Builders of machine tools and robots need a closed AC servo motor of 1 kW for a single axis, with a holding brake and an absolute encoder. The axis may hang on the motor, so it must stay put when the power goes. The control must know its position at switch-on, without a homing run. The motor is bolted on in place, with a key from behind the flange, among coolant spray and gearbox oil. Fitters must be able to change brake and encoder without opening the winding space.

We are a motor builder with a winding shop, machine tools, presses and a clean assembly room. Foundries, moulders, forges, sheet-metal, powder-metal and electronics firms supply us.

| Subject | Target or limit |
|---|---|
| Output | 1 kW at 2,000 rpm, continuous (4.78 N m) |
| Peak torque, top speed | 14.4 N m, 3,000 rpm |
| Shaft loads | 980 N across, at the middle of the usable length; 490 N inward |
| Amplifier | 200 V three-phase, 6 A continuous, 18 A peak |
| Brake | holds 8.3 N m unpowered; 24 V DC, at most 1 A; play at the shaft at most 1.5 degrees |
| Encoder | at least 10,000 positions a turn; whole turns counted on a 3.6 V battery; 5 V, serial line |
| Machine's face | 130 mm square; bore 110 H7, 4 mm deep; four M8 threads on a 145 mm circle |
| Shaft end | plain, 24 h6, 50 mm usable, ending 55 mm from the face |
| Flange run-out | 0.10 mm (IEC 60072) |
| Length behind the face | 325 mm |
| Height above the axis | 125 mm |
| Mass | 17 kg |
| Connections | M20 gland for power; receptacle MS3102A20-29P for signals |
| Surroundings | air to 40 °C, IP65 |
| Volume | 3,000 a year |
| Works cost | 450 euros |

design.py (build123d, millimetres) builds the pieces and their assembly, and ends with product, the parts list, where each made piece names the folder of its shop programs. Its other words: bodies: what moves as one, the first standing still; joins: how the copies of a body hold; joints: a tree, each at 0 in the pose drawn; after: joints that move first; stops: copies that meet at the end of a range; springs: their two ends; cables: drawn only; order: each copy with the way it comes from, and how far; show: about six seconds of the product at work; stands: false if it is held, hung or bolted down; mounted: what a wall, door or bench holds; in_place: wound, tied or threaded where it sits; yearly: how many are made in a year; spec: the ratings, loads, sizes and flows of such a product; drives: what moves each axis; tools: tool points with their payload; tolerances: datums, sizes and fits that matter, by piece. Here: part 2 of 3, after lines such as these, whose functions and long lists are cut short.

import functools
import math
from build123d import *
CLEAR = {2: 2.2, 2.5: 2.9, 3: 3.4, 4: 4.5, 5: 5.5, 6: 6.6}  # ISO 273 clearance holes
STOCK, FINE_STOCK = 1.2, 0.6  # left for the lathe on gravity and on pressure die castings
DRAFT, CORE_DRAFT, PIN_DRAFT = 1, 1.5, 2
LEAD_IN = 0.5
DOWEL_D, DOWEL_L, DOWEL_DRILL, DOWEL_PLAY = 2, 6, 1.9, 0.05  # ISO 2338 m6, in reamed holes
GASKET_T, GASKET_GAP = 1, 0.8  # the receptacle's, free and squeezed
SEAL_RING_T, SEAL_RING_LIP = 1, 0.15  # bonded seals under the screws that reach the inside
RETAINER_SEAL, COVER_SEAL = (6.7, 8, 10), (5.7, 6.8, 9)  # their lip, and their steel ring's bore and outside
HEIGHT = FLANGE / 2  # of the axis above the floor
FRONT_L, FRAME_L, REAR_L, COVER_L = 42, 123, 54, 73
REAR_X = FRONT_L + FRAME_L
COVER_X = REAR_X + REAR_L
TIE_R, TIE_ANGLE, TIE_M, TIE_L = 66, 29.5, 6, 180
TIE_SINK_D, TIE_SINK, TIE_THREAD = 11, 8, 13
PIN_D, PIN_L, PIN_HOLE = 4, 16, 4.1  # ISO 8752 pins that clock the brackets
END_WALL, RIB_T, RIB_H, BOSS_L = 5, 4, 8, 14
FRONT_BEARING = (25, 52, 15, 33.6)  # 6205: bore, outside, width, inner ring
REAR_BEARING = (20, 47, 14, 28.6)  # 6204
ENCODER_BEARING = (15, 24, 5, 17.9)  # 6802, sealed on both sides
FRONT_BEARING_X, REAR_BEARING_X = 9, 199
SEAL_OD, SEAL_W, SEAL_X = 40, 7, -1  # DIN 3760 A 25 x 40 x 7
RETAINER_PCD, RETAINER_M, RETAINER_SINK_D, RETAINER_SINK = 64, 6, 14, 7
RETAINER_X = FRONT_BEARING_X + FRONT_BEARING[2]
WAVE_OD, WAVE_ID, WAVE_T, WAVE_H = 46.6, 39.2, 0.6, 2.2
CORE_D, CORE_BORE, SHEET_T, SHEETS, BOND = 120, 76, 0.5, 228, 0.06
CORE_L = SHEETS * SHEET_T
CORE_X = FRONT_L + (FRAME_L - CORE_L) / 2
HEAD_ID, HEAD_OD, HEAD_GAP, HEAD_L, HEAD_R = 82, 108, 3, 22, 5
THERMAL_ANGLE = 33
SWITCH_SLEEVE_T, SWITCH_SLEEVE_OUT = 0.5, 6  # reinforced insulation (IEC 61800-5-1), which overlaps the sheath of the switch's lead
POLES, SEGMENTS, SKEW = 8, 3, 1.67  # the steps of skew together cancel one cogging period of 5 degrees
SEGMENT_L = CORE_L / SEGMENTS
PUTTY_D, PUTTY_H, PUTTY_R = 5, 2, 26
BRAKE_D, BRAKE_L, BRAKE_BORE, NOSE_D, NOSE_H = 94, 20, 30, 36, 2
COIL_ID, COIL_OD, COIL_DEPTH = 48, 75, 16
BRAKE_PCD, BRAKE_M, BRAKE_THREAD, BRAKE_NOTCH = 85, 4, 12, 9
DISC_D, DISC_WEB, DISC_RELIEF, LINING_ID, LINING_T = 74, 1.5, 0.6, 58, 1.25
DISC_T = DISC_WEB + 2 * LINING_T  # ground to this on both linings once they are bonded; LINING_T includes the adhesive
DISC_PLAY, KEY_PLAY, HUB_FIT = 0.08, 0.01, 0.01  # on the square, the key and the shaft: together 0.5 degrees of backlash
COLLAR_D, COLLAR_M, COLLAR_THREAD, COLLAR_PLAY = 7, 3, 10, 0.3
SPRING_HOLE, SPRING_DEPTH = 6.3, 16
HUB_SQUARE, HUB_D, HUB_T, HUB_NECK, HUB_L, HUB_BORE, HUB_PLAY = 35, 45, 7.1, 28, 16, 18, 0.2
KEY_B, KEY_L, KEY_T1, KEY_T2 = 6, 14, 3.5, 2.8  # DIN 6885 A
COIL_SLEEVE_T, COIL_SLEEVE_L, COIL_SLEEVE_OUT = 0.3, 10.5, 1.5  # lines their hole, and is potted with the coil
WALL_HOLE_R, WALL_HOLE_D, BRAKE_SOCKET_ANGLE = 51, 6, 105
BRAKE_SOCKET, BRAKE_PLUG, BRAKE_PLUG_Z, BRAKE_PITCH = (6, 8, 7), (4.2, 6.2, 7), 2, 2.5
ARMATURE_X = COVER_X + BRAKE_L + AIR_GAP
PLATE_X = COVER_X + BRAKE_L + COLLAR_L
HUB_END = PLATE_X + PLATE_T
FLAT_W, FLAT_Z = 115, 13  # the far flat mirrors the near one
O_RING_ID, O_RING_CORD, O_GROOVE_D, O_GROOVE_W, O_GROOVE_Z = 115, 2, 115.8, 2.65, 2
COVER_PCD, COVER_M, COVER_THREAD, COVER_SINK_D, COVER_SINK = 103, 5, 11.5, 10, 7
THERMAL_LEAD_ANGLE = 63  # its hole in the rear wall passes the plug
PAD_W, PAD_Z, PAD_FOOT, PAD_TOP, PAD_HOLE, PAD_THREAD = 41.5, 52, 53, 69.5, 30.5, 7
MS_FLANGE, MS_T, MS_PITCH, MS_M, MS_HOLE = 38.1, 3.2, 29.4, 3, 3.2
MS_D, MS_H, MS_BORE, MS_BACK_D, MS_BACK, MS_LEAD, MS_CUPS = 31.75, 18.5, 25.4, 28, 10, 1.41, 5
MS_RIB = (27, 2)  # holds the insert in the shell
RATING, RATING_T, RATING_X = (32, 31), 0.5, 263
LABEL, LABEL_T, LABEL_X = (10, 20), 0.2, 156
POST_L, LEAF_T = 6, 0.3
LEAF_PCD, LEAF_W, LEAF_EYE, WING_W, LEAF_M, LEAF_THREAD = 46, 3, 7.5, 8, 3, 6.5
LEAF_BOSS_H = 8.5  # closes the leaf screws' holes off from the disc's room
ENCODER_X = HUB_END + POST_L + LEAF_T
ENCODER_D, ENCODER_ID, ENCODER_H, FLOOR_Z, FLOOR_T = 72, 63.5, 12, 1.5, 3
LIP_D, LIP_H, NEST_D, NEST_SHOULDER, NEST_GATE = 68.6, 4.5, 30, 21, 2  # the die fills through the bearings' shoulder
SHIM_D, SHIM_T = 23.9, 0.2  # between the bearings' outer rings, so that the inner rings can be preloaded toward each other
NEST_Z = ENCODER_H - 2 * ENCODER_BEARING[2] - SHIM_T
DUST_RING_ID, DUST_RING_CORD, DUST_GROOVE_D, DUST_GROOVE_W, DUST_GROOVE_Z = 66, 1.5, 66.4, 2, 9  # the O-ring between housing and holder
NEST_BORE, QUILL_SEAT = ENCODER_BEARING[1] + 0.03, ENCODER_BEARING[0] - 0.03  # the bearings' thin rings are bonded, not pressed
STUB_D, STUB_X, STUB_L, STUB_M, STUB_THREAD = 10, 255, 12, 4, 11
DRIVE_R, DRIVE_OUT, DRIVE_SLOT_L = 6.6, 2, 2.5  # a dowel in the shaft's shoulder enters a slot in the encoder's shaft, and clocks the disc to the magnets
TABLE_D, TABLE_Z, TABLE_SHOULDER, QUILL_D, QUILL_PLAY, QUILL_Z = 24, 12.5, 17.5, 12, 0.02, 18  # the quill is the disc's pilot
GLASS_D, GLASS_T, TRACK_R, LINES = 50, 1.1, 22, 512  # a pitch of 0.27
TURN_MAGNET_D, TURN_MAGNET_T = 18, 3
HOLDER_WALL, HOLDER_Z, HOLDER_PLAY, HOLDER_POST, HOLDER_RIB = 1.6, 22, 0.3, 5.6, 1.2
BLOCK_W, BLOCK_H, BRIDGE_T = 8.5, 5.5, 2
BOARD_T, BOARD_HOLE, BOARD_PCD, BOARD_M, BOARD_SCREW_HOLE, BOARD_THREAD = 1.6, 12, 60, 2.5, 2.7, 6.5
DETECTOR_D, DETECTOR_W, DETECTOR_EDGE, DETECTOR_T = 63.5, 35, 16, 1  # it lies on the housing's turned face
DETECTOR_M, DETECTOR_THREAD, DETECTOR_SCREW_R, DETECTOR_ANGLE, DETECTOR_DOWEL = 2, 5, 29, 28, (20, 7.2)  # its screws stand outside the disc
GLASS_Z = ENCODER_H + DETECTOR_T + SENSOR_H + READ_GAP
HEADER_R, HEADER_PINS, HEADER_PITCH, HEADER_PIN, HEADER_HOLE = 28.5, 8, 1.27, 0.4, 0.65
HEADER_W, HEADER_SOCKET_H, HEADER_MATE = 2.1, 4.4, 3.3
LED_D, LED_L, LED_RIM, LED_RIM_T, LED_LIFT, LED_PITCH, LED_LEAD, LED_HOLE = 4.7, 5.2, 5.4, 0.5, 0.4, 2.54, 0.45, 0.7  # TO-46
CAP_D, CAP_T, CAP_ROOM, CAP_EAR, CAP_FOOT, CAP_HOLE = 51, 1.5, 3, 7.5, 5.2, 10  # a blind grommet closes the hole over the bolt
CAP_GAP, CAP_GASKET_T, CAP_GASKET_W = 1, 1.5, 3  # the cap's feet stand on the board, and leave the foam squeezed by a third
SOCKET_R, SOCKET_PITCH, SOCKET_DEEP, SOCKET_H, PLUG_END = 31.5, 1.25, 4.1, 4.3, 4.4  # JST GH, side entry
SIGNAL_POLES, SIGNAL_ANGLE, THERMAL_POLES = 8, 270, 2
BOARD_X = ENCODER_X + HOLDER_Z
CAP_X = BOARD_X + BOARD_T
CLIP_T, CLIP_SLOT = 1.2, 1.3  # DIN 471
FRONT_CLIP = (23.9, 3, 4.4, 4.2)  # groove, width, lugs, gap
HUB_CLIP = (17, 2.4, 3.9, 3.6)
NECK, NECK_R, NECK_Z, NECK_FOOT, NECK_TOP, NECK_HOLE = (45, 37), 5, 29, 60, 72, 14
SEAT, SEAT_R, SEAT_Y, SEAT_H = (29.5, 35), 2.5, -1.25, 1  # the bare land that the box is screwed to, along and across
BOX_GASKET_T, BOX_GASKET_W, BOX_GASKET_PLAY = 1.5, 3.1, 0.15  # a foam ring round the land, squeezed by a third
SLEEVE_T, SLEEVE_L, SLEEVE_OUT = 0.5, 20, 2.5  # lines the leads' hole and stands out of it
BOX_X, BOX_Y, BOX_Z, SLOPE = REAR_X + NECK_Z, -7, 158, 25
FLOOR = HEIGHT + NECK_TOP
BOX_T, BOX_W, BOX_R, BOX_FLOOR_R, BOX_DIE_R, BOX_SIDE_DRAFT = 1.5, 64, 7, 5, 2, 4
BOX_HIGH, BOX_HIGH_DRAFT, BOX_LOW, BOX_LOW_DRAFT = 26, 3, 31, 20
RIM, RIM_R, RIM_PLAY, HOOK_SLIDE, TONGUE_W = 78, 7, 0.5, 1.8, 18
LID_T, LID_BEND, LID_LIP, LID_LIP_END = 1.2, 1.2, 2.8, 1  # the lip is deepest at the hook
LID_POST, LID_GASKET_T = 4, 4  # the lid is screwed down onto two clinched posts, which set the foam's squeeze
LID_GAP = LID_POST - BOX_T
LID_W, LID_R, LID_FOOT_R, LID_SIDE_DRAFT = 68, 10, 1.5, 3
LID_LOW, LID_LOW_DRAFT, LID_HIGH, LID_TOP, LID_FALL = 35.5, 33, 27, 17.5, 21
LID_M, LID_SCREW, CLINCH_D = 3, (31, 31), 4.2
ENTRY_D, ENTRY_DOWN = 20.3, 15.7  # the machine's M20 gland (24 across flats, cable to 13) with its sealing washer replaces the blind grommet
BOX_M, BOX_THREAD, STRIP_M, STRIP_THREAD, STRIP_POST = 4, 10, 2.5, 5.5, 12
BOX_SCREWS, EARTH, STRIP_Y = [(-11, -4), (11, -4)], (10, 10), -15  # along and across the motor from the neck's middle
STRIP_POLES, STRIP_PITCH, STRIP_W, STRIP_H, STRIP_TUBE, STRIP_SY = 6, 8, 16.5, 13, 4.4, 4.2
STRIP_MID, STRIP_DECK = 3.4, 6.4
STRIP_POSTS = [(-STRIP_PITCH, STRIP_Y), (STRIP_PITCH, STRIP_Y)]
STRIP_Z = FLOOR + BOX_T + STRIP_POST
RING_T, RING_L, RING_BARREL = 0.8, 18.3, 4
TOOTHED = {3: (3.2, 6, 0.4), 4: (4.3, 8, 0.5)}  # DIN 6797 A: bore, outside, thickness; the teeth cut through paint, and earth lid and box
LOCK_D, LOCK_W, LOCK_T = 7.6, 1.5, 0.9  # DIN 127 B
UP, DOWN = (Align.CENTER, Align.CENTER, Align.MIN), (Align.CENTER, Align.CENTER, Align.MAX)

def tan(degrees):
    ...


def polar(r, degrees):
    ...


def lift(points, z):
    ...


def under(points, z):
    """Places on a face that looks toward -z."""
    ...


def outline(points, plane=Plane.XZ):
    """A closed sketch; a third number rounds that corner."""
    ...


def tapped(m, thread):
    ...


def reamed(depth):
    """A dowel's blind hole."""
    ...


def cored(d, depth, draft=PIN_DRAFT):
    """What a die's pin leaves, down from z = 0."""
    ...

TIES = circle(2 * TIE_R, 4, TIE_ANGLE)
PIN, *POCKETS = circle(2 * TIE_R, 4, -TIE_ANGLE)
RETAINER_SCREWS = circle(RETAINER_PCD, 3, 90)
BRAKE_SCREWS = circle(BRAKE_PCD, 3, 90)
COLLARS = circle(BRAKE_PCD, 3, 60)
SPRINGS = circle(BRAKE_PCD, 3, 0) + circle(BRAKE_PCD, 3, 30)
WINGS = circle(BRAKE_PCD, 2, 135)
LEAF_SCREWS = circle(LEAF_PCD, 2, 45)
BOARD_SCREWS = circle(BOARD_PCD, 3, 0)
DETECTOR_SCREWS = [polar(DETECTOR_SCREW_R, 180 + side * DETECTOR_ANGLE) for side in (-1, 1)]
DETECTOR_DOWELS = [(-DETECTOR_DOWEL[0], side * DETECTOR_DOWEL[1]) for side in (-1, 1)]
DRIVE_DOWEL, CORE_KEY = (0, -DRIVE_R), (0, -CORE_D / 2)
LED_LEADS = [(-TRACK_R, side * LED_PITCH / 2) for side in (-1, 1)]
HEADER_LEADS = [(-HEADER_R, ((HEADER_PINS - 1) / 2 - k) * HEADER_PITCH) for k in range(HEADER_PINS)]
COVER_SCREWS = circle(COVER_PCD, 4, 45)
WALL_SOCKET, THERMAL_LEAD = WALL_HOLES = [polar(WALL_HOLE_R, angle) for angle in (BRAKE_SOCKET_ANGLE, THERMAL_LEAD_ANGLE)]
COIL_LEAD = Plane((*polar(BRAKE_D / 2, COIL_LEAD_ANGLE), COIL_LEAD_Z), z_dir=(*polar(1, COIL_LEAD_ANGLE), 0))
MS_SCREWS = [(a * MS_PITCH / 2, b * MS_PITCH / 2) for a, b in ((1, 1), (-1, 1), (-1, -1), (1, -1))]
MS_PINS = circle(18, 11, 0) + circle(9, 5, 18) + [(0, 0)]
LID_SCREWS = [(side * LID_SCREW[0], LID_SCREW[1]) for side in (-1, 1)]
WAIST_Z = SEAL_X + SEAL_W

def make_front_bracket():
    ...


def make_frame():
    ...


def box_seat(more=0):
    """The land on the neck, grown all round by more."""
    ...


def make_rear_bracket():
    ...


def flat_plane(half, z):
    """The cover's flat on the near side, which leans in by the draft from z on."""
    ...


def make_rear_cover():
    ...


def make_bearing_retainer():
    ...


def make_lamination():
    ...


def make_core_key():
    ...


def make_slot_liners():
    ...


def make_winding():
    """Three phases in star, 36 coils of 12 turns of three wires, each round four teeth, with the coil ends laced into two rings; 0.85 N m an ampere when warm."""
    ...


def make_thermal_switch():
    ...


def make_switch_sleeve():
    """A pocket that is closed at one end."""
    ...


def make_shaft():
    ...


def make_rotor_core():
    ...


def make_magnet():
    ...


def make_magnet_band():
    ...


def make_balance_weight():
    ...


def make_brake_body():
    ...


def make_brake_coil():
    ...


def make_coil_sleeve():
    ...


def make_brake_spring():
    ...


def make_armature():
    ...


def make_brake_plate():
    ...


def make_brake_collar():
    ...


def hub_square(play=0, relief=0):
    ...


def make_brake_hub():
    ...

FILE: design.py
def make_friction_disc():
    """The steel carrier, which slides on the hub; a lining is bonded to each side."""
    with BuildPart() as disc:
        Cylinder(DISC_D / 2, DISC_WEB, align=UP)
        extrude(hub_square(DISC_PLAY, DISC_RELIEF), amount=DISC_WEB, mode=Mode.SUBTRACT)
    return disc.part


def make_brake_lining():
    with BuildPart() as lining:
        Cylinder(DISC_D / 2, LINING_T, align=UP)
        Hole(LINING_ID / 2)
    return lining.part


def make_brake_socket():
    """Drawn from the rear wall, in whose hole its shank is bonded; a rib keys the plug."""
    with BuildPart() as part:
        Box(*BRAKE_SOCKET, align=UP)
        Cylinder((WALL_HOLE_D - BOND) / 2, END_WALL, align=DOWN)
        with Locations((0, 0, BRAKE_PLUG_Z)):
            Box(*BRAKE_PLUG, align=UP, mode=Mode.SUBTRACT)
        with Locations((BRAKE_PLUG[0] / 2, 0)):
            Box(1.2, 1, BRAKE_SOCKET[2], align=UP)
    return part.part


def make_brake_plug():
    with BuildPart() as part:
        with Locations((0, 0, BRAKE_PLUG_Z)):
            Box(BRAKE_PLUG[0], BRAKE_PLUG[1] + 0.03, BRAKE_PLUG[2], align=UP)
        with Locations((BRAKE_PLUG[0] / 2, 0, BRAKE_PLUG_Z)):
            Box(1.4, 1.2, BRAKE_PLUG[2], align=UP, mode=Mode.SUBTRACT)
    return part.part


# ================================================================ encoder
# A closed unit: sealed bearings, an O-ring under the holder, the board bonded onto the holder, and a cap on foam keep the brake's dust out.
# It is absolute within a turn (three nonius tracks, 16,384 counts), and counts whole turns magnetically, also on the battery.
@functools.cache
def encoder_casting():
    """The encoder's housing as it leaves the die, which parts at the floor."""
    top, floor, seat, waist = ENCODER_H + FINE_STOCK, FLOOR_Z + FLOOR_T, ENCODER_BEARING[1] / 2 - FINE_STOCK, NEST_SHOULDER / 2 - FINE_STOCK
    with BuildPart() as casting:
        revolve(outline([(waist, 0), (NEST_D / 2, 0), (NEST_D / 2 + 0.3, FLOOR_Z), (ENCODER_D / 2, FLOOR_Z), (ENCODER_D / 2 - 0.3, top), (ENCODER_ID / 2, top),
                         (ENCODER_ID / 2 - 0.5, floor, 1), (NEST_D / 2 + 0.5, floor, 1), (NEST_D / 2, top), (seat, top), (seat - 0.4, NEST_GATE + FINE_STOCK),
                         (waist, NEST_GATE + FINE_STOCK)]), Axis.Z)
        with Locations(lift(LEAF_SCREWS, FLOOR_Z)):
            Cone(LEAF_M + 0.3, LEAF_M + 0.5, FLOOR_Z, align=DOWN)
            Cone(LEAF_M + 0.5, LEAF_M + 0.1, LEAF_BOSS_H, align=UP)
        with Locations(lift(BOARD_SCREWS + DETECTOR_SCREWS, FLOOR_Z)):
            Cone(BOARD_M + 1.3, BOARD_M + 0.7, top - FLOOR_Z, align=UP)
        with Locations(lift(DETECTOR_DOWELS, FLOOR_Z)):
            Cone(DOWEL_D + 1, DOWEL_D + 0.4, top - FLOOR_Z, align=UP)
    return casting.part


def make_encoder_housing():
    seat = NEST_BORE / 2
    with BuildPart() as housing:
        add(encoder_casting())
        revolve(outline([(0, 0), (NEST_SHOULDER / 2, 0), (NEST_SHOULDER / 2, NEST_Z), (seat, NEST_Z), (seat, ENCODER_H - 0.3), (seat + 0.3, ENCODER_H),
                         (LIP_D / 2 - 0.3, ENCODER_H), (LIP_D / 2, ENCODER_H - 0.3), (LIP_D / 2, ENCODER_H - LIP_H), (ENCODER_D, ENCODER_H - LIP_H),
                         (ENCODER_D, ENCODER_H + 2), (0, ENCODER_H + 2)]), Axis.Z, mode=Mode.SUBTRACT)
        revolve(outline([(DUST_GROOVE_D / 2, DUST_GROOVE_Z), (ENCODER_D, DUST_GROOVE_Z), (ENCODER_D, DUST_GROOVE_Z + DUST_GROOVE_W),
                         (DUST_GROOVE_D / 2, DUST_GROOVE_Z + DUST_GROOVE_W)]), Axis.Z, mode=Mode.SUBTRACT)
        with Locations(under(LEAF_SCREWS, 0)):
            add(tapped(LEAF_M, LEAF_THREAD), mode=Mode.SUBTRACT)
        with Locations(lift(BOARD_SCREWS, ENCODER_H)):
            add(tapped(BOARD_M, BOARD_THREAD), mode=Mode.SUBTRACT)
        with Locations(lift(DETECTOR_SCREWS, ENCODER_H)):
            add(tapped(DETECTOR_M, DETECTOR_THREAD), mode=Mode.SUBTRACT)
        with Locations(lift(DETECTOR_DOWELS, ENCODER_H)):
            add(reamed(DOWEL_L - DETECTOR_T), mode=Mode.SUBTRACT)
    return housing.part


def make_bearing_shim():
    with BuildPart() as shim:
        Cylinder(SHIM_D / 2, SHIM_T, align=UP)
        Hole(NEST_SHOULDER / 2)
    return shim.part


def encoder_shaft_contour():
    nose, seat, quill = STUB_X - ENCODER_X, QUILL_SEAT / 2, (QUILL_D - QUILL_PLAY) / 2
    return [(seat - LEAD_IN, nose), (seat, nose + LEAD_IN), (seat, ENCODER_H), (TABLE_SHOULDER / 2, ENCODER_H), (TABLE_SHOULDER / 2, TABLE_Z),
            (TABLE_D / 2, TABLE_Z), (TABLE_D / 2, GLASS_Z), (quill, GLASS_Z), (quill, QUILL_Z - LEAD_IN), (quill - LEAD_IN, QUILL_Z)]


def make_encoder_shaft():
    nose, bore = STUB_X - ENCODER_X, STUB_D / 2
    with BuildPart() as shaft:
        revolve(outline([(bore, nose + STUB_L + 1), (bore, nose + LEAD_IN), (bore + LEAD_IN, nose), *encoder_shaft_contour(),
                         (CLEAR[STUB_M] / 2, QUILL_Z), (CLEAR[STUB_M] / 2, nose + STUB_L + 1)]), Axis.Z)
        with Locations((*DRIVE_DOWEL, nose)):
            Box(DOWEL_D + DOWEL_PLAY, 2 * DOWEL_D, DRIVE_SLOT_L, align=UP, mode=Mode.SUBTRACT)
    return shaft.part


def make_code_disc():
    with BuildPart() as disc:
        Cylinder(GLASS_D / 2, GLASS_T, align=UP)
        Hole(QUILL_D / 2)
    return disc.part


def make_turn_magnet():
    with BuildPart() as magnet:
        Cylinder(TURN_MAGNET_D / 2, TURN_MAGNET_T, align=UP)
        Hole((QUILL_D + BOND) / 2)
    return magnet.part


def make_encoder_spring():
    """A torque arm without preload: stiff against turning, while the long arcs of its ring give way to the shaft's run-out and growth."""
    with BuildPart() as leaf:
        with BuildSketch() as plan:
            Circle((BRAKE_PCD + LEAF_W) / 2)
            Circle((BRAKE_PCD - LEAF_W) / 2, mode=Mode.SUBTRACT)
            for x, y in LEAF_SCREWS:
                SlotCenterPoint((2 * x, 2 * y), (x, y), LEAF_EYE)  # arms from the ring in to the housing's screws
            Circle((BRAKE_PCD + LEAF_W) / 2, mode=Mode.INTERSECT)
            with Locations(WINGS):
                Circle(WING_W / 2)
            fillet(plan.vertices().filter_by(lambda v: abs(2 * math.hypot(v.X, v.Y) - BRAKE_PCD) < LEAF_W + 0.01 and abs(v.Y) > 1), 2)
            with Locations(WINGS + LEAF_SCREWS):
                Circle(CLEAR[LEAF_M] / 2, mode=Mode.SUBTRACT)
        extrude(amount=LEAF_T)
    return leaf.part


def make_emitter_holder():
    """The ring that shields the disc, drawn from the face that carries the board."""
    inner, deep = (LIP_D + HOLDER_PLAY) / 2, HOLDER_Z - ENCODER_H
    skirt, window = deep + LIP_H - 0.2, (HEADER_PINS + 1) * HEADER_PITCH
    with BuildPart() as holder:
        revolve(outline([(inner + LEAD_IN, -skirt), (inner, 2 * LEAD_IN - skirt), (inner - 0.05, -deep), (inner - 0.25, 0), (inner + HOLDER_WALL + 0.2, 0),
                         (inner + HOLDER_WALL, -skirt)]), Axis.Z)
        with BuildSketch():
            with PolarLocations((BOARD_PCD / 2 + inner) / 2 + 0.5, len(BOARD_SCREWS)):
                Rectangle(inner - BOARD_PCD / 2, HOLDER_RIB + 0.3)  # ribs that tie the posts to the wall
        extrude(amount=1 - deep, taper=DRAFT)
        with Locations(BOARD_SCREWS):
            Cone(HOLDER_POST / 2, HOLDER_POST / 2 + 0.2, deep, align=DOWN)
            add(cored(CLEAR[BOARD_M] + 0.2, deep, 0.6), mode=Mode.SUBTRACT)
        with BuildSketch():
            with Locations((-TRACK_R, 0)):
                Circle(BLOCK_W / 2)
        extrude(amount=-BLOCK_H, taper=DRAFT)
        with BuildSketch():
            with Locations((1 - TRACK_R, 0)):
                RectangleRounded(inner + 1.5 - TRACK_R, window + 2 * HOLDER_WALL, 1, align=(Align.MAX, Align.CENTER))
            with Locations((-HEADER_R, 0)):
                RectangleRounded(HEADER_W + 1, window, 0.8, mode=Mode.SUBTRACT)  # the header's socket stands here
        extrude(amount=-BRIDGE_T)
        with Locations((-TRACK_R, 0)):
            Cylinder(LED_RIM / 2 + 0.2, LED_LIFT + LED_RIM_T, align=DOWN, mode=Mode.SUBTRACT)
            Cylinder(LED_D / 2 + 0.1, BLOCK_H, align=DOWN, mode=Mode.SUBTRACT)
    return holder.part


def make_encoder_cap():
    """Drawn from the board's top."""
    outer, inner, top = CAP_D / 2, CAP_D / 2 - CAP_T, CAP_ROOM + CAP_T
    with BuildPart() as cap:
        revolve(outline([(0, CAP_GAP), (outer, CAP_GAP), (outer - 0.1, top, 1.2), (0, top)]), Axis.Z)
        with BuildSketch(Plane.XY.offset(CAP_GAP)):
            with PolarLocations(BOARD_PCD / 2 - CAP_EAR / 2, len(BOARD_SCREWS)):
                SlotCenterToCenter(CAP_EAR, CAP_EAR)
        extrude(amount=CAP_ROOM - CAP_GAP)
        revolve(outline([(0, CAP_GAP), (inner, CAP_GAP), (inner - 0.1, CAP_ROOM, 0.4), (0, CAP_ROOM)]), Axis.Z, mode=Mode.SUBTRACT)
        with Locations(BOARD_SCREWS):
            Cylinder(CAP_FOOT / 2, CAP_GAP, align=UP)
            Cylinder(CLEAR[BOARD_M] / 2, CAP_ROOM, align=UP, mode=Mode.SUBTRACT)
        Hole(CAP_HOLE / 2)
    return cap.part


def make_cap_gasket():
    with BuildPart() as gasket:
        Cylinder((CAP_D - CAP_T + CAP_GASKET_W) / 2, CAP_GASKET_T, align=UP)
        Hole((CAP_D - CAP_T - CAP_GASKET_W) / 2)
    return gasket.part


def make_encoder_board():
    with BuildPart() as board:
        with BuildSketch():
            Circle(ENCODER_D / 2)
            Circle(BOARD_HOLE / 2, mode=Mode.SUBTRACT)
            with Locations(BOARD_SCREWS):
                Circle(BOARD_SCREW_HOLE / 2, mode=Mode.SUBTRACT)
            with Locations(LED_LEADS):
                Circle(LED_HOLE / 2, mode=Mode.SUBTRACT)
            with Locations(HEADER_LEADS):
                Circle(HEADER_HOLE / 2, mode=Mode.SUBTRACT)
        extrude(amount=BOARD_T)
    return board.part


def make_detector_board():
    with BuildPart() as board:
        with BuildSketch() as plan:
            Circle(DETECTOR_D / 2)
            with Locations((-DETECTOR_EDGE, 0)):
                Rectangle(DETECTOR_D, DETECTOR_W, align=(Align.MAX, Align.CENTER), mode=Mode.INTERSECT)
            fillet(plan.vertices().filter_by(lambda v: abs(v.Y) > 1), 1.5)
            with Locations(DETECTOR_SCREWS):
                Circle(CLEAR[DETECTOR_M] / 2, mode=Mode.SUBTRACT)
            with Locations(DETECTOR_DOWELS):
                Circle((DOWEL_D + DOWEL_PLAY) / 2, mode=Mode.SUBTRACT)
            with Locations(HEADER_LEADS):
                Circle(HEADER_HOLE / 2, mode=Mode.SUBTRACT)
        extrude(amount=DETECTOR_T)
    return board.part


def make_stacking_header():
    """Drawn from the detector board's top; it plugs into the main board."""
    with BuildPart() as header:
        with Locations((-HEADER_R, 0)):
            Box(HEADER_W, HEADER_PINS * HEADER_PITCH, 1.5, align=UP)
        with Locations(lift(HEADER_LEADS, -DETECTOR_T - 1)):
            Box(HEADER_PIN, HEADER_PIN, HOLDER_Z - HEADER_SOCKET_H + HEADER_MATE - ENCODER_H + 1, align=UP)
    return header.part


def make_header_socket():
    """Drawn from the main board's underside."""
    with BuildPart() as part:
        with Locations((-HEADER_R, 0)):
            Box(HEADER_W, HEADER_PINS * HEADER_PITCH + 0.4, HEADER_SOCKET_H, align=DOWN)
        with Locations(lift(HEADER_LEADS, -HEADER_SOCKET_H)):
            Box(HEADER_PIN - 0.03, HEADER_PIN, HEADER_MATE + 0.5, align=UP, mode=Mode.SUBTRACT)
        with Locations(HEADER_LEADS):
            Box(HEADER_PIN, HEADER_PIN, BOARD_T + 1, align=UP)
    return part.part


def make_emitter():
    """Drawn from the board's underside."""
    rim, tip = -LED_LIFT - LED_RIM_T, -LED_LIFT - LED_L
    with BuildPart() as led:
        revolve(outline([(0, -LED_LIFT), (LED_RIM / 2, -LED_LIFT), (LED_RIM / 2, rim), (LED_D / 2, rim), (LED_D / 2, tip, 1.5), (0, tip)]), Axis.Z)
        with Locations((0, -LED_PITCH / 2, -LED_LIFT), (0, LED_PITCH / 2, -LED_LIFT)):
            Cylinder(LED_LEAD / 2, LED_LIFT + BOARD_T + 1, align=UP)
    return led.part


def socket(poles):
    """Its mouth looks along +x; a rib keys the plug."""
    wide = (poles - 1) * SOCKET_PITCH
    with BuildPart() as part:
        Box(SOCKET_DEEP, wide + 4.5, SOCKET_H, align=UP)
        with Locations((0.8, 0, 0.6)):
            Box(SOCKET_DEEP, wide + 2.6, SOCKET_H - 1.2, align=UP, mode=Mode.SUBTRACT)
        with Locations((0, wide / 2 + 1, 0.6)):
            Box(SOCKET_DEEP, 0.6, 0.6, align=UP)
    return part.part


def plug(poles):
    wide = (poles - 1) * SOCKET_PITCH
    with BuildPart() as part:
        with Locations((0.8 - SOCKET_DEEP / 2, 0, 0.6)):
            Box(5.7, wide + 2.63, SOCKET_H - 1.2, align=(Align.MIN, Align.CENTER, Align.MIN))
        with Locations((0, wide / 2 + 1, 0.6)):
            Box(4 * SOCKET_DEEP, 0.7, 0.7, align=UP, mode=Mode.SUBTRACT)
    return part.part


def make_signal_socket():
    return socket(SIGNAL_POLES)


def make_signal_plug():
    return plug(SIGNAL_POLES)


def make_thermal_socket():
    return socket(THERMAL_POLES)


def make_thermal_plug():
    return plug(THERMAL_POLES)


# ================================================================ receptacle
def make_receptacle_shell():
    with BuildPart() as shell:
        with BuildSketch():
            RectangleRounded(MS_FLANGE, MS_FLANGE, 4)
            with Locations(MS_SCREWS):
                Circle(MS_HOLE / 2, mode=Mode.SUBTRACT)
        extrude(amount=MS_T)
        crests = [p for k in range(10) for p in ((MS_D / 2 - 0.7, MS_T + 1 + k * MS_LEAD), (MS_D / 2, MS_T + 1 + (k + 0.5) * MS_LEAD))]
        revolve(outline([(0, -MS_BACK), (MS_BACK_D / 2, -MS_BACK), (MS_BACK_D / 2, MS_T), (MS_D / 2 - 0.7, MS_T), *crests,
                         (MS_D / 2, MS_T + MS_H - 0.7), (MS_D / 2 - 0.7, MS_T + MS_H), (0, MS_T + MS_H)]), Axis.Z)
        Hole(MS_BORE / 2)
        with Locations((0, 0, MS_T / 2)):
            Cylinder(MS_RIB[0] / 2, MS_RIB[1], mode=Mode.SUBTRACT)
        with Locations((MS_BORE / 2, 0, MS_T)):
            Box(2.6, 2, MS_H - 2, align=UP)  # key
    return shell.part


def make_receptacle_insert():
    with BuildPart() as insert:
        with Locations((0, 0, MS_T)):
            Cylinder(MS_BORE / 2, MS_BACK + MS_T, align=DOWN)
        with Locations((0, 0, MS_T / 2)):
            Cylinder(MS_RIB[0] / 2, MS_RIB[1])
        with Locations(MS_PINS):
            Hole(0.8)
    return insert.part


def make_receptacle_pins():
    with BuildPart() as pins:
        with Locations(lift(MS_PINS, -MS_BACK)):
            Cylinder(0.8, MS_BACK + MS_T + 12, align=UP)
            Cylinder(1.3, MS_CUPS, align=DOWN)
        with Locations(lift(MS_PINS, MS_T)):
            Cylinder(1.2, 1, align=UP)  # each pin's collar
    return pins.part


def make_receptacle_gasket():
    with BuildPart() as gasket:
        with BuildSketch():
            RectangleRounded(MS_FLANGE, MS_FLANGE, 4)
            Circle(PAD_HOLE / 2, mode=Mode.SUBTRACT)
            with Locations(MS_SCREWS):
                Circle(CLEAR[MS_M] / 2, mode=Mode.SUBTRACT)
        extrude(amount=GASKET_T)
    return gasket.part


# ================================================================ terminal box
JOINT = Location((BOX_X, BOX_Y, BOX_Z), (SLOPE, 0, 0))
BOX_FLOOR = Plane(JOINT.inverse() * Location((BOX_X, 0, FLOOR)))  # its outer face at the neck's middle, in the box's own axes
ENTRY = Plane((0, BOX_HIGH - ENTRY_DOWN * tan(BOX_HIGH_DRAFT), -ENTRY_DOWN), x_dir=(1, 0, 0), z_dir=(0, 1, -tan(BOX_HIGH_DRAFT)))
FLOOR_HOLES = [((0, 0), NECK_HOLE + 0.5), *[(p, CLEAR[BOX_M]) for p in BOX_SCREWS + [EARTH]], *[(p, CLEAR[STRIP_M]) for p in STRIP_POSTS]]
RIM_INSIDE = RIM - 2 * LID_T


def pan(walls, radius, inset, floor_radius=None):
    """A drawn form between flat walls (point, outward direction), with rounded edges, inset from them; the last wall is its floor."""
    with BuildPart() as form:
        Box(2 * RIM, 2 * RIM, RIM)
        for point, way in walls:
            split(bisect_by=Plane(point, z_dir=way).offset(-inset), keep=Keep.BOTTOM)
        floor = lambda: form.faces().sort_by(lambda f: f.normal_at().dot(Vector(walls[-1][1])))[-1].edges()
        edges = form.edges().filter_by(lambda e: abs(abs(e.center().Z) - RIM / 2) > 0.01)
        fillet(edges - floor() if floor_radius else edges, radius - inset)
        if floor_radius:
            fillet(floor(), floor_radius - inset)
    return form.part


def box_form(inset):
    """All that lies above the box's outer face (inset 0) or its inner face (inset one thickness)."""
    walls = [((side * BOX_W / 2, 0, 0), (side, 0, -tan(BOX_SIDE_DRAFT))) for side in (-1, 1)]
    walls += [(ENTRY.origin, ENTRY.z_dir), ((0, -BOX_LOW, 0), (0, -1, -tan(BOX_LOW_DRAFT))), (BOX_FLOOR.origin, -BOX_FLOOR.z_dir)]
    with BuildPart() as form:
        with Locations((0, 0, inset - BOX_T)):
            Box(2 * RIM, 2 * RIM, RIM, align=UP)
        add(pan(walls, BOX_R, inset, BOX_FLOOR_R))
        fillet(form.faces().filter_by(Plane.XY).sort_by(Axis.Z)[0].inner_wires()[0].edges(), BOX_DIE_R + inset)
    return form.part


def rim_outline():
    """The box's flange; it stops short of the lid's upper lip, so that the lid can slide onto the tongue."""
    with BuildSketch() as plan:
        with Locations((0, (RIM_PLAY - HOOK_SLIDE) / 2)):
            RectangleRounded(RIM_INSIDE - 2 * RIM_PLAY, RIM_INSIDE - RIM_PLAY - HOOK_SLIDE, RIM_R - LID_T)
    return plan.sketch


def make_terminal_box():
    with BuildPart() as box:
        with BuildSketch():
            add(rim_outline())
            with Locations((0, -RIM / 2)):
                RectangleRounded(TONGUE_W, 6, 1, align=(Align.CENTER, Align.MIN))
        extrude(amount=-RIM)
        add(box_form(0), mode=Mode.INTERSECT)
        add(box_form(BOX_T), mode=Mode.SUBTRACT)
        with Locations(LID_SCREWS):
            Cylinder(CLINCH_D / 2, 2 * BOX_T, align=DOWN, mode=Mode.SUBTRACT)
        for point, d in FLOOR_HOLES:
            with Locations(BOX_FLOOR.location * Location(point)):
                Cylinder(d / 2, 4 * BOX_T, mode=Mode.SUBTRACT)
        with Locations(ENTRY.location):
            Cylinder(ENTRY_D / 2, 4 * BOX_T, mode=Mode.SUBTRACT)  # cable entry
    return box.part


def lid_form(inset):
    """All that lies under the lid's outer face (inset 0) or its inner face (inset one thickness)."""
    rim = LID_GAP + LID_T
    walls = [((side * LID_W / 2, 0, 0), (side, 0, tan(LID_SIDE_DRAFT))) for side in (-1, 1)]
    walls += [((0, -LID_LOW, 0), (0, -1, tan(LID_LOW_DRAFT))), ((0, LID_HIGH, 0), (0, 1, tan(2 * LID_SIDE_DRAFT))), ((0, 0, LID_TOP), (0, tan(LID_FALL), 1))]
    with BuildPart() as form:
        add(pan(walls, LID_R, inset))
        split(bisect_by=Plane.XY.offset(-LID_LIP), keep=Keep.TOP)
        with BuildSketch(Plane.XY.offset(rim - inset)):
            RectangleRounded(RIM - 2 * inset, RIM - 2 * inset, RIM_R - inset)
        extrude(amount=-4 * LID_LIP)
        deck = lambda: form.faces().filter_by(Plane.XY).sort_by(Axis.Z)[-1]
        fillet(deck().inner_wires()[0].edges(), LID_FOOT_R + inset)
        fillet(deck().outer_wire().edges(), LID_BEND + LID_T - inset)
    return form.part


HOOK_SLOT = (TONGUE_W + 1, BOX_T + 0.4)
HOOK_Z = HOOK_SLOT[1] / 2 - BOX_T


def make_box_lid():
    with BuildPart() as lid:
        add(lid_form(0))
        add(lid_form(LID_T), mode=Mode.SUBTRACT)
        split(bisect_by=Plane((0, -RIM / 2, -LID_LIP), z_dir=(0, LID_LIP_END - LID_LIP, RIM)), keep=Keep.TOP)
        with Locations(LID_SCREWS):
            Cylinder(CLEAR[LID_M] / 2, 2 * LID_LIP, align=UP, mode=Mode.SUBTRACT)
        with Locations((0, -RIM / 2, HOOK_Z)):
            Box(HOOK_SLOT[0], 3 * LID_T, HOOK_SLOT[1], mode=Mode.SUBTRACT)
    return lid.part


def make_lid_gasket():
    """It passes inside the lid's screws, so that their holes lie outside the seal."""
    with BuildPart() as gasket:
        with BuildSketch():
            add(rim_outline())
            with Locations((0, (BOX_HIGH - BOX_LOW) / 2)):
                RectangleRounded(BOX_W, BOX_HIGH + BOX_LOW, BOX_R + 1, mode=Mode.SUBTRACT)
            with Locations([(x + math.copysign(RIM_R, x), y + RIM_R) for x, y in LID_SCREWS]):
                RectangleRounded(2 * RIM_R + CLINCH_D + 0.4, 2 * RIM_R + CLINCH_D + 0.4, CLINCH_D / 2 + 0.2, mode=Mode.SUBTRACT)
        extrude(amount=LID_GASKET_T)
    return gasket.part


def make_box_gasket():
    with BuildPart() as gasket:
        with BuildSketch():
            add(box_seat(BOX_GASKET_PLAY + BOX_GASKET_W))
            add(box_seat(BOX_GASKET_PLAY), mode=Mode.SUBTRACT)
        extrude(amount=BOX_GASKET_T)
    return gasket.part


def make_lead_sleeve():
    with BuildPart() as sleeve:
        Cylinder((NECK_HOLE - BOND) / 2, SLEEVE_L, align=DOWN)
        Hole(NECK_HOLE / 2 - SLEEVE_T)
    return sleeve.part

def make_rating_plate():
    with BuildPart() as plate:
        with BuildSketch():
            RectangleRounded(*RATING, 1.5)
        extrude(amount=RATING_T)
    return plate.part


def make_serial_label():
    with BuildPart() as label:
        with BuildSketch():
            RectangleRounded(*LABEL, 0.5)
        extrude(amount=LABEL_T)
    return label.part


def make_strip_housing():
    with BuildPart() as housing:
        Box(STRIP_POLES * STRIP_PITCH - 3, 5.1, 2.5, align=UP)  # the web that joins the poles
        with GridLocations(STRIP_PITCH, 1, STRIP_POLES, 1):
            Box(STRIP_PITCH - 1, STRIP_W, STRIP_DECK, align=UP)
            with Locations((0, -STRIP_SY, STRIP_MID), (0, STRIP_SY, STRIP_MID)):
                Cylinder(3.05, STRIP_H - STRIP_MID, align=UP)
                Cylinder(1.75, STRIP_H, align=UP, mode=Mode.SUBTRACT)
            with Locations((0, -STRIP_SY, STRIP_MID + STRIP_TUBE / 2), (0, STRIP_SY, STRIP_MID + STRIP_TUBE / 2)):
                Cylinder(2.25, STRIP_H, align=UP, mode=Mode.SUBTRACT)
            with Locations(Location((0, 0, STRIP_MID), (90, 0, 0))):
                Cylinder(STRIP_TUBE / 2 + 0.03, STRIP_W + 1, mode=Mode.SUBTRACT)
        with GridLocations(STRIP_PITCH, 1, STRIP_POLES - 1, 1):
            Cylinder(1.35, 3 * STRIP_H, mode=Mode.SUBTRACT)
    return housing.part


def make_strip_tubes():
    with BuildPart() as tubes:
        with GridLocations(STRIP_PITCH, 1, STRIP_POLES, 1):
            with Locations(Location((0, 0, STRIP_MID), (90, 0, 0))):
                Cylinder(STRIP_TUBE / 2, STRIP_W - 4)
                Cylinder(1.4, STRIP_W, mode=Mode.SUBTRACT)
            with Locations((0, -STRIP_SY, STRIP_MID), (0, STRIP_SY, STRIP_MID)):
                Cylinder(1.28, STRIP_H, align=UP, mode=Mode.SUBTRACT)
    return tubes.part


def make_strip_screws():
    with BuildPart() as screws:
        with GridLocations(STRIP_PITCH, 2 * STRIP_SY, STRIP_POLES, 2):
            with Locations((0, 0, STRIP_H - 1.5)):
                Cylinder(1.25, STRIP_H - 2.9 - STRIP_MID, align=DOWN)
                Cylinder(2, 1.75, align=DOWN)
                Box(5, 0.8, 1.8, mode=Mode.SUBTRACT)
    return screws.part


def make_earth_terminal():
    with BuildPart() as terminal:
        with BuildSketch():
            Circle(4.25)
            Rectangle(7.6, 3.4, align=(Align.MIN, Align.CENTER))
            Circle(2.15, mode=Mode.SUBTRACT)
        extrude(amount=RING_T)
        with BuildSketch(Plane.YZ.offset(7)):
            with Locations((0, RING_BARREL / 2)):
                Circle(RING_BARREL / 2)
                Circle(RING_BARREL / 2 - RING_T, mode=Mode.SUBTRACT)
        extrude(amount=4.8)
    return terminal.part


def make_earth_sleeve():
    with BuildPart() as sleeve:
        with BuildSketch(Plane.YZ.offset(RING_L)):
            with Locations((0, RING_BARREL / 2)):
                Circle(2.45)
                Circle(RING_BARREL / 2 + 0.03, mode=Mode.SUBTRACT)
        extrude(amount=-10.5)
    return sleeve.part


def blind_grommet(d, panel):
    hole, rim = d / 2, math.floor(d) / 2 + 2.5
    with BuildPart() as grommet:
        revolve(outline([(0, 2), (rim, 2, 0.8), (rim, 0, 0.8), (hole, 0), (hole, -panel), (rim, -panel, 0.8), (rim, -panel - 2, 0.8),
                         (hole - 2, -panel - 2), (hole - 2, 1.2), (0, 1.2)]), Axis.Z)
    return grommet.part


def make_grommet():
    return blind_grommet(ENTRY_D, BOX_T)


def make_cap_plug():
    return blind_grommet(CAP_HOLE, CAP_T)


# ================================================================ standard parts
def shank(m, length):
    with BuildPart() as part:
        Cylinder(m / 2, length, align=DOWN)
        chamfer(part.edges().sort_by(Axis.Z)[0], 0.12 * m if m < 6 else 0.6)
    return part.part


def cap_screw(m, length):
    """ISO 4762."""
    head, key = {4: (7, 3), 5: (8.5, 4), 6: (10, 5)}[m]
    with BuildPart() as screw:
        Cylinder(head / 2, m, align=UP)
        chamfer(screw.edges().sort_by(Axis.Z)[-1], 0.09 * m)
        add(shank(m, length))
        with BuildSketch(Plane.XY.offset(m)):
            RegularPolygon(key / 2, 6, major_radius=False)
        extrude(amount=-0.55 * m, mode=Mode.SUBTRACT)
    return screw.part


def pan_screw(m, length):
    """ISO 7045."""
    head, high = {2: (4, 1.6), 2.5: (5, 2.1), 3: (5.6, 2.4), 4: (8, 3.1)}[m]
    with BuildPart() as screw:
        Cylinder(head / 2, high, align=UP)
        fillet(screw.edges().sort_by(Axis.Z)[-1], 0.55 * high)
        add(shank(m, length))
        with BuildSketch(Plane.XY.offset(high)):
            Rectangle(0.55 * head, 0.2 * m)
            Rectangle(0.2 * m, 0.55 * head)
        extrude(amount=-0.6 * high, mode=Mode.SUBTRACT)
    return screw.part


def sunk_screw(m, length):
    """ISO 10642."""
    with BuildPart() as screw:
        Cone(m / 2, 1.12 * m, 0.62 * m, align=DOWN)
        add(shank(m, length))
        with BuildSketch():
            RegularPolygon(m / 3, 6, major_radius=False)
        extrude(amount=-0.44 * m, mode=Mode.SUBTRACT)
    return screw.part


def standoff(m, length, flats_across):
    with BuildPart() as post:
        with BuildSketch():
            RegularPolygon(flats_across / 2, 6, major_radius=False, rotation=30)
        extrude(amount=length)
        add(shank(m, 6))
        with Locations((0, 0, length)):
            Cylinder(m / 2, min(2 * m, length - 1.5), align=DOWN, mode=Mode.SUBTRACT)
    return post.part


def inner_ring(bore, outside, width, land):
    with BuildPart() as ring:
        Cylinder(land / 2, width, align=UP)
        Hole(bore / 2)
        chamfer(ring.edges().filter_by(GeomType.CIRCLE).group_by(SortBy.RADIUS)[0], 0.06 * width)
        with Locations((0, 0, width / 2)):
            Torus(land / 2 + 0.17 * width, 0.24 * width + 0.02, mode=Mode.SUBTRACT)  # raceway
    return ring.part


def outer_ring(bore, outside, width, land):
    """With its balls and shields."""
    with BuildPart() as ring:
        Cylinder(outside / 2, width, align=UP)
        chamfer(ring.edges().filter_by(GeomType.CIRCLE), 0.06 * width)
        Hole(land / 2 + 0.3)
        with Locations((0, 0, width / 2)):
            Torus(land / 2 + 0.17 * width, 0.24 * width)  # the row of balls
    return ring.part


def circlip(groove, width, lug, gap):
    """DIN 471, sprung into its groove."""
    inner, across = groove / 2, gap / 2 + 2
    with BuildPart() as ring:
        with BuildSketch() as plan:
            with Locations((0, 0.2 * width)):
                Circle(inner + 0.8 * width)
            with Locations((-across, -0.6 * inner), (across, -0.6 * inner)):
                Rectangle(4, inner + lug, align=(Align.CENTER, Align.MAX))
            Circle(inner + lug, mode=Mode.INTERSECT)
            Circle(inner, mode=Mode.SUBTRACT)
            Rectangle(gap, inner + 2 * lug, align=(Align.CENTER, Align.MAX), mode=Mode.SUBTRACT)
            fillet(plan.vertices(), 0.15 * width)
            down = math.sqrt((inner + lug - 2) ** 2 - across**2)
            with Locations((-across, -down), (across, -down)):
                Circle(1, mode=Mode.SUBTRACT)
        extrude(amount=CLIP_T)
    return ring.part


def make_shaft_seal():
    r, h, w = FRONT_BEARING[0] / 2, (SEAL_OD - FRONT_BEARING[0]) / 2, SEAL_W
    case = [(0.93, 0), (1, 0.1), (1, 0.9), (0.93, 1), (0.76, 1), (0.72, 0.95), (0.72, 0.28)]
    lip = [(0.3, 0.28), (0.25, 0.42), (0.3, 0.56), (0.41, 0.62), (0.41, 0.7), (0.3, 0.76), (0.36, 0.8), (0.36, 0.88), (0.3, 0.95), (0.23, 0.95),
           (0, 0.72), (0.205, 0.28), (0.22, 0)]
    with BuildPart() as seal:
        revolve(outline([(r + a * h, b * w) for a, b in case] + [(r + a * w, b * w) for a, b in lip]), Axis.Z)
    return seal.part


def make_wave_washer():
    wave = (WAVE_H - WAVE_T) / 2
    rims = [Edge.make_spline([(*polar(d / 2, a), wave + polar(wave, 3 * a)[0]) for a in range(0, 360, 10)], periodic=True) for d in (WAVE_ID, WAVE_OD)]
    with BuildPart() as washer:
        extrude(Face.make_surface_from_curves(*rims), amount=WAVE_T, dir=(0, 0, 1))
    return washer.part


def make_hub_key():
    with BuildPart() as key:
        with BuildSketch():
            SlotOverall(KEY_L, KEY_B)
        extrude(amount=KEY_B)
        chamfer(key.faces().sort_by(Axis.Z)[0].edges() + key.faces().sort_by(Axis.Z)[-1].edges(), 0.3)
    return key.part


def make_spring_pin():
    with BuildPart() as pin:
        Cylinder(PIN_D / 2, PIN_L, align=DOWN)
        chamfer(pin.edges().filter_by(GeomType.CIRCLE), 0.75, 0.4)
        Hole(PIN_D / 2 - 0.8)
        with Locations((0, -PIN_D / 2)):
            Box(0.48, PIN_D, PIN_L, align=DOWN, mode=Mode.SUBTRACT)
    return pin.part


def make_dowel():
    with BuildPart() as dowel:
        Cylinder(DOWEL_D / 2, DOWEL_L, align=UP)
        chamfer(dowel.edges().filter_by(GeomType.CIRCLE), 0.2)
    return dowel.part


def o_ring(bore, cord):
    with BuildPart() as ring:
        Torus((bore + cord) / 2, cord / 2)
    return ring.part


def make_lid_post():
    with BuildPart() as post:
        Cylinder(CLINCH_D / 2, LID_POST, align=UP)
        Hole(LID_M / 2)
    return post.part


def seal_ring(lip, bore, outside):
    """A bonded seal's steel ring, which takes the screw's force."""
    with BuildPart() as ring:
        Cylinder(outside / 2, SEAL_RING_T, align=UP)
        Hole(bore / 2)
    return ring.part


def seal_lip(lip, bore, outside):
    """Its rubber, which stands out on both sides until the screw is tight."""
    r, w, t = lip / 2, bore / 2 - 0.01, SEAL_RING_T
    side = [(r, 0.3 * t), (r + (w - r) / 4, -SEAL_RING_LIP), ((r + w) / 2, -SEAL_RING_LIP), (w, 0)]
    with BuildPart() as rubber:
        revolve(outline(side + [(x, t - z) for x, z in side[::-1]]), Axis.Z)
    return rubber.part


def make_lock_washer():
    with BuildPart() as washer:
        Cylinder(LOCK_D / 2, LOCK_T, align=UP)
        Hole(LOCK_D / 2 - LOCK_W)
        with Locations(Location((LOCK_D / 2, 0, LOCK_T / 2), (30, 0, 0))):
            Box(LOCK_D / 2, 0.3, 4 * LOCK_T, mode=Mode.SUBTRACT)
    return washer.part


def toothed_washer(m):
    """As pressed flat."""
    bore, outside, thick = TOOTHED[m]
    with BuildPart() as washer:
        with BuildSketch():
            Circle(outside / 2)
            with PolarLocations(outside / 2, 8):
                Rectangle(0.4 * (outside - bore), 0.15 * outside, mode=Mode.SUBTRACT)
            Circle(bore / 2, mode=Mode.SUBTRACT)
        extrude(amount=thick)
    return washer.part


# ================================================================ places
def axial(x, point=(0, 0), turn=0):
    """A piece's z along the shaft, at x."""
    return Plane((x, point[0], HEIGHT + point[1]), x_dir=(0, 1, 0), z_dir=(1, 0, 0)).location * Rot(0, 0, turn)


def facing_front(x, point=(0, 0)):
    return axial(x, point) * Rot(180, 0, 0)


def in_box(point, z):
    return Location((BOX_X + point[0], point[1], z))


MS_X, MS_Z = COVER_X + PAD_Z, HEIGHT + PAD_TOP + GASKET_GAP
SEGMENT_PLACES = [(CORE_X + k * SEGMENT_L, (k - 1) * SKEW) for k in range(SEGMENTS)]
MAGNET_PLACES = [(x, turn + 360 * k / POLES) for x, turn in SEGMENT_PLACES for k in range(POLES)]
SIGNAL_SOCKET = axial(CAP_X, polar(SOCKET_R, SIGNAL_ANGLE), SIGNAL_ANGLE)
THERMAL_SOCKET = axial(CAP_X, polar(SOCKET_R, THERMAL_LEAD_ANGLE), THERMAL_LEAD_ANGLE)
HEAD_MID, HEAD_END = (HEAD_ID + HEAD_OD) / 4, CORE_X + CORE_L + HEAD_L
EARTH_Z = FLOOR + BOX_T + TOOTHED[BOX_M][2]
SWITCH = axial(HEAD_END, polar(HEAD_MID, THERMAL_ANGLE), THERMAL_ANGLE)
BRAKE_CONNECTOR = axial(COVER_X, WALL_SOCKET, BRAKE_SOCKET_ANGLE)
COVER_SEAL_X = COVER_X + COVER_L - COVER_SINK
NESTS = [ENCODER_X + NEST_Z + k * (ENCODER_BEARING[2] + SHIM_T) for k in range(2)]

if __name__ == "__main__":
    lamination, core, magnet, putty, pin = make_lamination(), make_rotor_core(), make_magnet(), make_balance_weight(), make_spring_pin()
    spring, collar, lining, dowel, lid_post = make_brake_spring(), make_brake_collar(), make_brake_lining(), make_dowel(), make_lid_post()
    box_washer, lid_washer = toothed_washer(BOX_M), toothed_washer(LID_M)
    retainer_ring, retainer_lip, cover_ring, cover_lip = seal_ring(*RETAINER_SEAL), seal_lip(*RETAINER_SEAL), seal_ring(*COVER_SEAL), seal_lip(*COVER_SEAL)
    small_inner, small_outer = inner_ring(*ENCODER_BEARING), outer_ring(*ENCODER_BEARING)
    tie_bolt, retainer_screw, cover_screw = cap_screw(TIE_M, TIE_L), cap_screw(RETAINER_M, 25), cap_screw(COVER_M, 75)
    brake_screw, plate_screw = cap_screw(BRAKE_M, 30), sunk_screw(COLLAR_M, 20)
    encoder_post, strip_post = standoff(LEAF_M, POST_L, 5.5), standoff(STRIP_M, STRIP_POST, 5)
    leaf_screw, wing_screw, board_screw, detector_screw = pan_screw(LEAF_M, 6), pan_screw(LEAF_M, 4), pan_screw(BOARD_M, 20), pan_screw(DETECTOR_M, 5)
    receptacle_screw, box_screw, lid_screw, strip_screw = pan_screw(MS_M, 10), pan_screw(BOX_M, 10), pan_screw(LID_M, 6), pan_screw(STRIP_M, 10)
    assembly = Compound(children=[
        axial(0) * make_front_bracket(),  # Front bracket-1
        axial(FRONT_L) * make_frame(),  # Frame-1
        axial(REAR_X) * make_rear_bracket(),  # Rear bracket-1
        axial(COVER_X) * make_rear_cover(),  # Rear cover-1
        *[axial(x + PIN_L / 2, PIN) * pin for x in (FRONT_L, REAR_X)],  # Spring pin
        *[axial(COVER_X - TIE_SINK, p) * tie_bolt for p in TIES],  # Tie bolt
        axial(COVER_X + O_GROOVE_Z + O_GROOVE_W / 2) * o_ring(O_RING_ID, O_RING_CORD),  # Cover O-ring-1
        *[axial(COVER_SEAL_X, p) * cover_ring for p in COVER_SCREWS],  # Cover seal ring
        *[axial(COVER_SEAL_X, p) * cover_lip for p in COVER_SCREWS],  # Cover seal lip
        *[axial(COVER_SEAL_X + SEAL_RING_T, p) * cover_screw for p in COVER_SCREWS],  # Cover screw
        *[axial(CORE_X + k * SHEET_T) * lamination for k in range(SHEETS)],  # Lamination
        axial(CORE_X, CORE_KEY) * make_core_key(),  # Core key-1
        axial(CORE_X) * make_slot_liners(),  # Slot liners-1
        axial(CORE_X) * make_winding(),  # Winding-1
        SWITCH * make_switch_sleeve(),  # Switch sleeve-1
        SWITCH * Location((0, 0, SWITCH_SLEEVE_T)) * make_thermal_switch(),  # Thermal switch-1
        axial(0) * make_shaft(),  # Shaft-1
        *[axial(x, turn=turn) * core for x, turn in SEGMENT_PLACES],  # Rotor core
        *[axial(x, turn=turn) * magnet for x, turn in MAGNET_PLACES],  # Magnet
        axial(CORE_X) * make_magnet_band(),  # Magnet band-1
        facing_front(CORE_X, polar(PUTTY_R, 180 / POLES)) * putty,  # Balance weight-1
        axial(CORE_X + CORE_L, polar(PUTTY_R, 180 + 180 / POLES)) * putty,  # Balance weight-2
        facing_front(WAIST_Z) * make_shaft_seal(),  # Shaft seal-1
        axial(FRONT_BEARING_X) * inner_ring(*FRONT_BEARING),  # Front bearing inner-1
        axial(FRONT_BEARING_X) * outer_ring(*FRONT_BEARING),  # Front bearing outer-1
        axial(FRONT_BEARING_X - CLIP_T) * circlip(*FRONT_CLIP),  # Bearing circlip-1
        axial(RETAINER_X) * make_bearing_retainer(),  # Bearing retainer-1
        *[facing_front(RETAINER_SINK, p) * retainer_ring for p in RETAINER_SCREWS],  # Retainer seal ring
        *[facing_front(RETAINER_SINK, p) * retainer_lip for p in RETAINER_SCREWS],  # Retainer seal lip
        *[facing_front(RETAINER_SINK - SEAL_RING_T, p) * retainer_screw for p in RETAINER_SCREWS],  # Retainer screw
        axial(REAR_BEARING_X) * inner_ring(*REAR_BEARING),  # Rear bearing inner-1
        axial(REAR_BEARING_X) * outer_ring(*REAR_BEARING),  # Rear bearing outer-1
        axial(REAR_BEARING_X + REAR_BEARING[2]) * make_wave_washer(),  # Wave washer-1
        axial(COVER_X) * make_brake_body(),  # Brake body-1
        axial(COVER_X + BRAKE_L - COIL_DEPTH) * make_brake_coil(),  # Brake coil-1
        axial(COVER_X) * COIL_LEAD.offset(COIL_SLEEVE_OUT).location * make_coil_sleeve(),  # Coil sleeve-1
        *[axial(COVER_X + BRAKE_L, p) * brake_screw for p in BRAKE_SCREWS],  # Brake screw
        *[axial(COVER_X + BRAKE_L - SPRING_DEPTH, p) * spring for p in SPRINGS],  # Brake spring
        axial(ARMATURE_X) * make_armature(),  # Armature-1
        *[axial(COVER_X + BRAKE_L, p) * collar for p in COLLARS],  # Brake collar
        axial(PLATE_X - DISC_T + LINING_T) * make_friction_disc(),  # Friction disc-1
        *[axial(PLATE_X - back) * lining for back in (DISC_T, LINING_T)],  # Brake lining
        axial(PLATE_X) * make_brake_plate(),  # Brake plate-1
        *[axial(HUB_END, p) * plate_screw for p in COLLARS],  # Plate screw
        axial(HUB_END) * make_brake_hub(),  # Brake hub-1
        Location((HUB_END - HUB_L / 2, 0, HEIGHT + HUB_BORE / 2 - KEY_T1)) * make_hub_key(),  # Hub key-1
        axial(HUB_END) * circlip(*HUB_CLIP),  # Hub circlip-1
        BRAKE_CONNECTOR * make_brake_socket(),  # Brake socket-1
        BRAKE_CONNECTOR * make_brake_plug(),  # Brake plug-1
        axial(STUB_X + DRIVE_OUT - DOWEL_L, DRIVE_DOWEL) * dowel,  # Drive dowel-1
        *[axial(HUB_END, p) * encoder_post for p in WINGS],  # Encoder post
        axial(HUB_END + POST_L) * make_encoder_spring(),  # Encoder spring-1
        *[axial(ENCODER_X, p) * wing_screw for p in WINGS],  # Wing screw
        *[facing_front(HUB_END + POST_L, p) * leaf_screw for p in LEAF_SCREWS],  # Leaf screw
        axial(ENCODER_X) * make_encoder_housing(),  # Encoder housing-1
        *[axial(x) * small_inner for x in NESTS],  # Encoder bearing inner
        *[axial(x) * small_outer for x in NESTS],  # Encoder bearing outer
        axial(NESTS[1] - SHIM_T) * make_bearing_shim(),  # Bearing shim-1
        axial(ENCODER_X) * make_encoder_shaft(),  # Encoder shaft-1
        axial(ENCODER_X + GLASS_Z) * make_code_disc(),  # Code disc-1
        axial(ENCODER_X + GLASS_Z + GLASS_T) * make_turn_magnet(),  # Turn magnet-1
        axial(ENCODER_X + QUILL_Z) * cap_screw(STUB_M, 16),  # Encoder bolt-1
        axial(ENCODER_X + ENCODER_H) * make_detector_board(),  # Detector board-1
        axial(ENCODER_X + ENCODER_H + DETECTOR_T) * make_stacking_header(),  # Stacking header-1
        *[axial(ENCODER_X + ENCODER_H + DETECTOR_T - DOWEL_L, p) * dowel for p in DETECTOR_DOWELS],  # Detector dowel
        *[axial(ENCODER_X + ENCODER_H + DETECTOR_T, p) * detector_screw for p in DETECTOR_SCREWS],  # Detector screw
        axial(ENCODER_X + DUST_GROOVE_Z + DUST_GROOVE_W / 2) * o_ring(DUST_RING_ID, DUST_RING_CORD),  # Encoder O-ring-1
        axial(BOARD_X) * make_emitter_holder(),  # Emitter holder-1
        axial(BOARD_X, (-TRACK_R, 0)) * make_emitter(),  # Emitter-1
        axial(BOARD_X) * make_encoder_board(),  # Encoder board-1
        axial(BOARD_X) * make_header_socket(),  # Header socket-1
        axial(CAP_X + CAP_GAP - CAP_GASKET_T) * make_cap_gasket(),  # Cap gasket-1
        axial(CAP_X) * make_encoder_cap(),  # Encoder cap-1
        axial(CAP_X + CAP_ROOM + CAP_T) * make_cap_plug(),  # Cap plug-1
        *[axial(CAP_X + CAP_ROOM, p) * board_screw for p in BOARD_SCREWS],  # Board screw
        SIGNAL_SOCKET * make_signal_socket(),  # Signal socket-1
        SIGNAL_SOCKET * make_signal_plug(),  # Signal plug-1
        THERMAL_SOCKET * make_thermal_socket(),  # Thermal socket-1
        THERMAL_SOCKET * make_thermal_plug(),  # Thermal plug-1
        Location((MS_X, 0, MS_Z - (GASKET_GAP + GASKET_T) / 2)) * make_receptacle_gasket(),  # Receptacle gasket-1
        Location((MS_X, 0, MS_Z)) * make_receptacle_shell(),  # Receptacle shell-1
        Location((MS_X, 0, MS_Z)) * make_receptacle_insert(),  # Receptacle insert-1
        Location((MS_X, 0, MS_Z)) * make_receptacle_pins(),  # Receptacle pins-1
        *[Location((MS_X + x, y, MS_Z + MS_T)) * receptacle_screw for x, y in MS_SCREWS],  # Receptacle screw
        in_box((0, 0), FLOOR + SLEEVE_OUT) * make_lead_sleeve(),  # Lead sleeve-1
        in_box((0, 0), FLOOR - (SEAT_H + BOX_GASKET_T) / 2) * make_box_gasket(),  # Box gasket-1
        JOINT * make_terminal_box(),  # Terminal box-1
        *[in_box(p, FLOOR + BOX_T) * box_washer for p in BOX_SCREWS],  # Box washer
        *[in_box(p, EARTH_Z) * box_screw for p in BOX_SCREWS],  # Box screw
        *[JOINT * Location((x, y, -BOX_T)) * lid_post for x, y in LID_SCREWS],  # Lid post
        JOINT * ENTRY.location * make_grommet(),  # Grommet-1
        *[in_box(p, FLOOR + BOX_T) * strip_post for p in STRIP_POSTS],  # Strip post
        in_box((0, STRIP_Y), STRIP_Z) * make_strip_housing(),  # Strip housing-1
        in_box((0, STRIP_Y), STRIP_Z) * make_strip_tubes(),  # Strip tubes-1
        in_box((0, STRIP_Y), STRIP_Z) * make_strip_screws(),  # Strip clamps-1
        *[in_box(p, STRIP_Z + STRIP_DECK) * strip_screw for p in STRIP_POSTS],  # Strip screw
        in_box(EARTH, FLOOR + BOX_T) * box_washer,  # Earth washer-1
        in_box(EARTH, EARTH_Z) * Rot(0, 0, 180) * make_earth_terminal(),  # Earth terminal-1
        in_box(EARTH, EARTH_Z) * Rot(0, 0, 180) * make_earth_sleeve(),  # Earth sleeve-1
        in_box(EARTH, EARTH_Z + RING_T) * make_lock_washer(),  # Lock washer-1
        in_box(EARTH, EARTH_Z + RING_T + LOCK_T) * box_screw,  # Earth screw-1
        JOINT * Location((0, 0, (LID_GAP - LID_GASKET_T) / 2)) * make_lid_gasket(),  # Lid gasket-1
        JOINT * make_box_lid(),  # Box lid-1
        *[JOINT * Location((x, y, LID_GAP + LID_T)) * lid_washer for x, y in LID_SCREWS],  # Lid washer
        *[JOINT * Location((x, y, LID_GAP + LID_T + TOOTHED[LID_M][2])) * lid_screw for x, y in LID_SCREWS],  # Lid screw
        axial(COVER_X) * flat_plane(FLAT_W / 2, FLAT_Z).location * Location((RATING_X - COVER_X - FLAT_Z, 0)) * make_rating_plate(),  # Rating plate-1
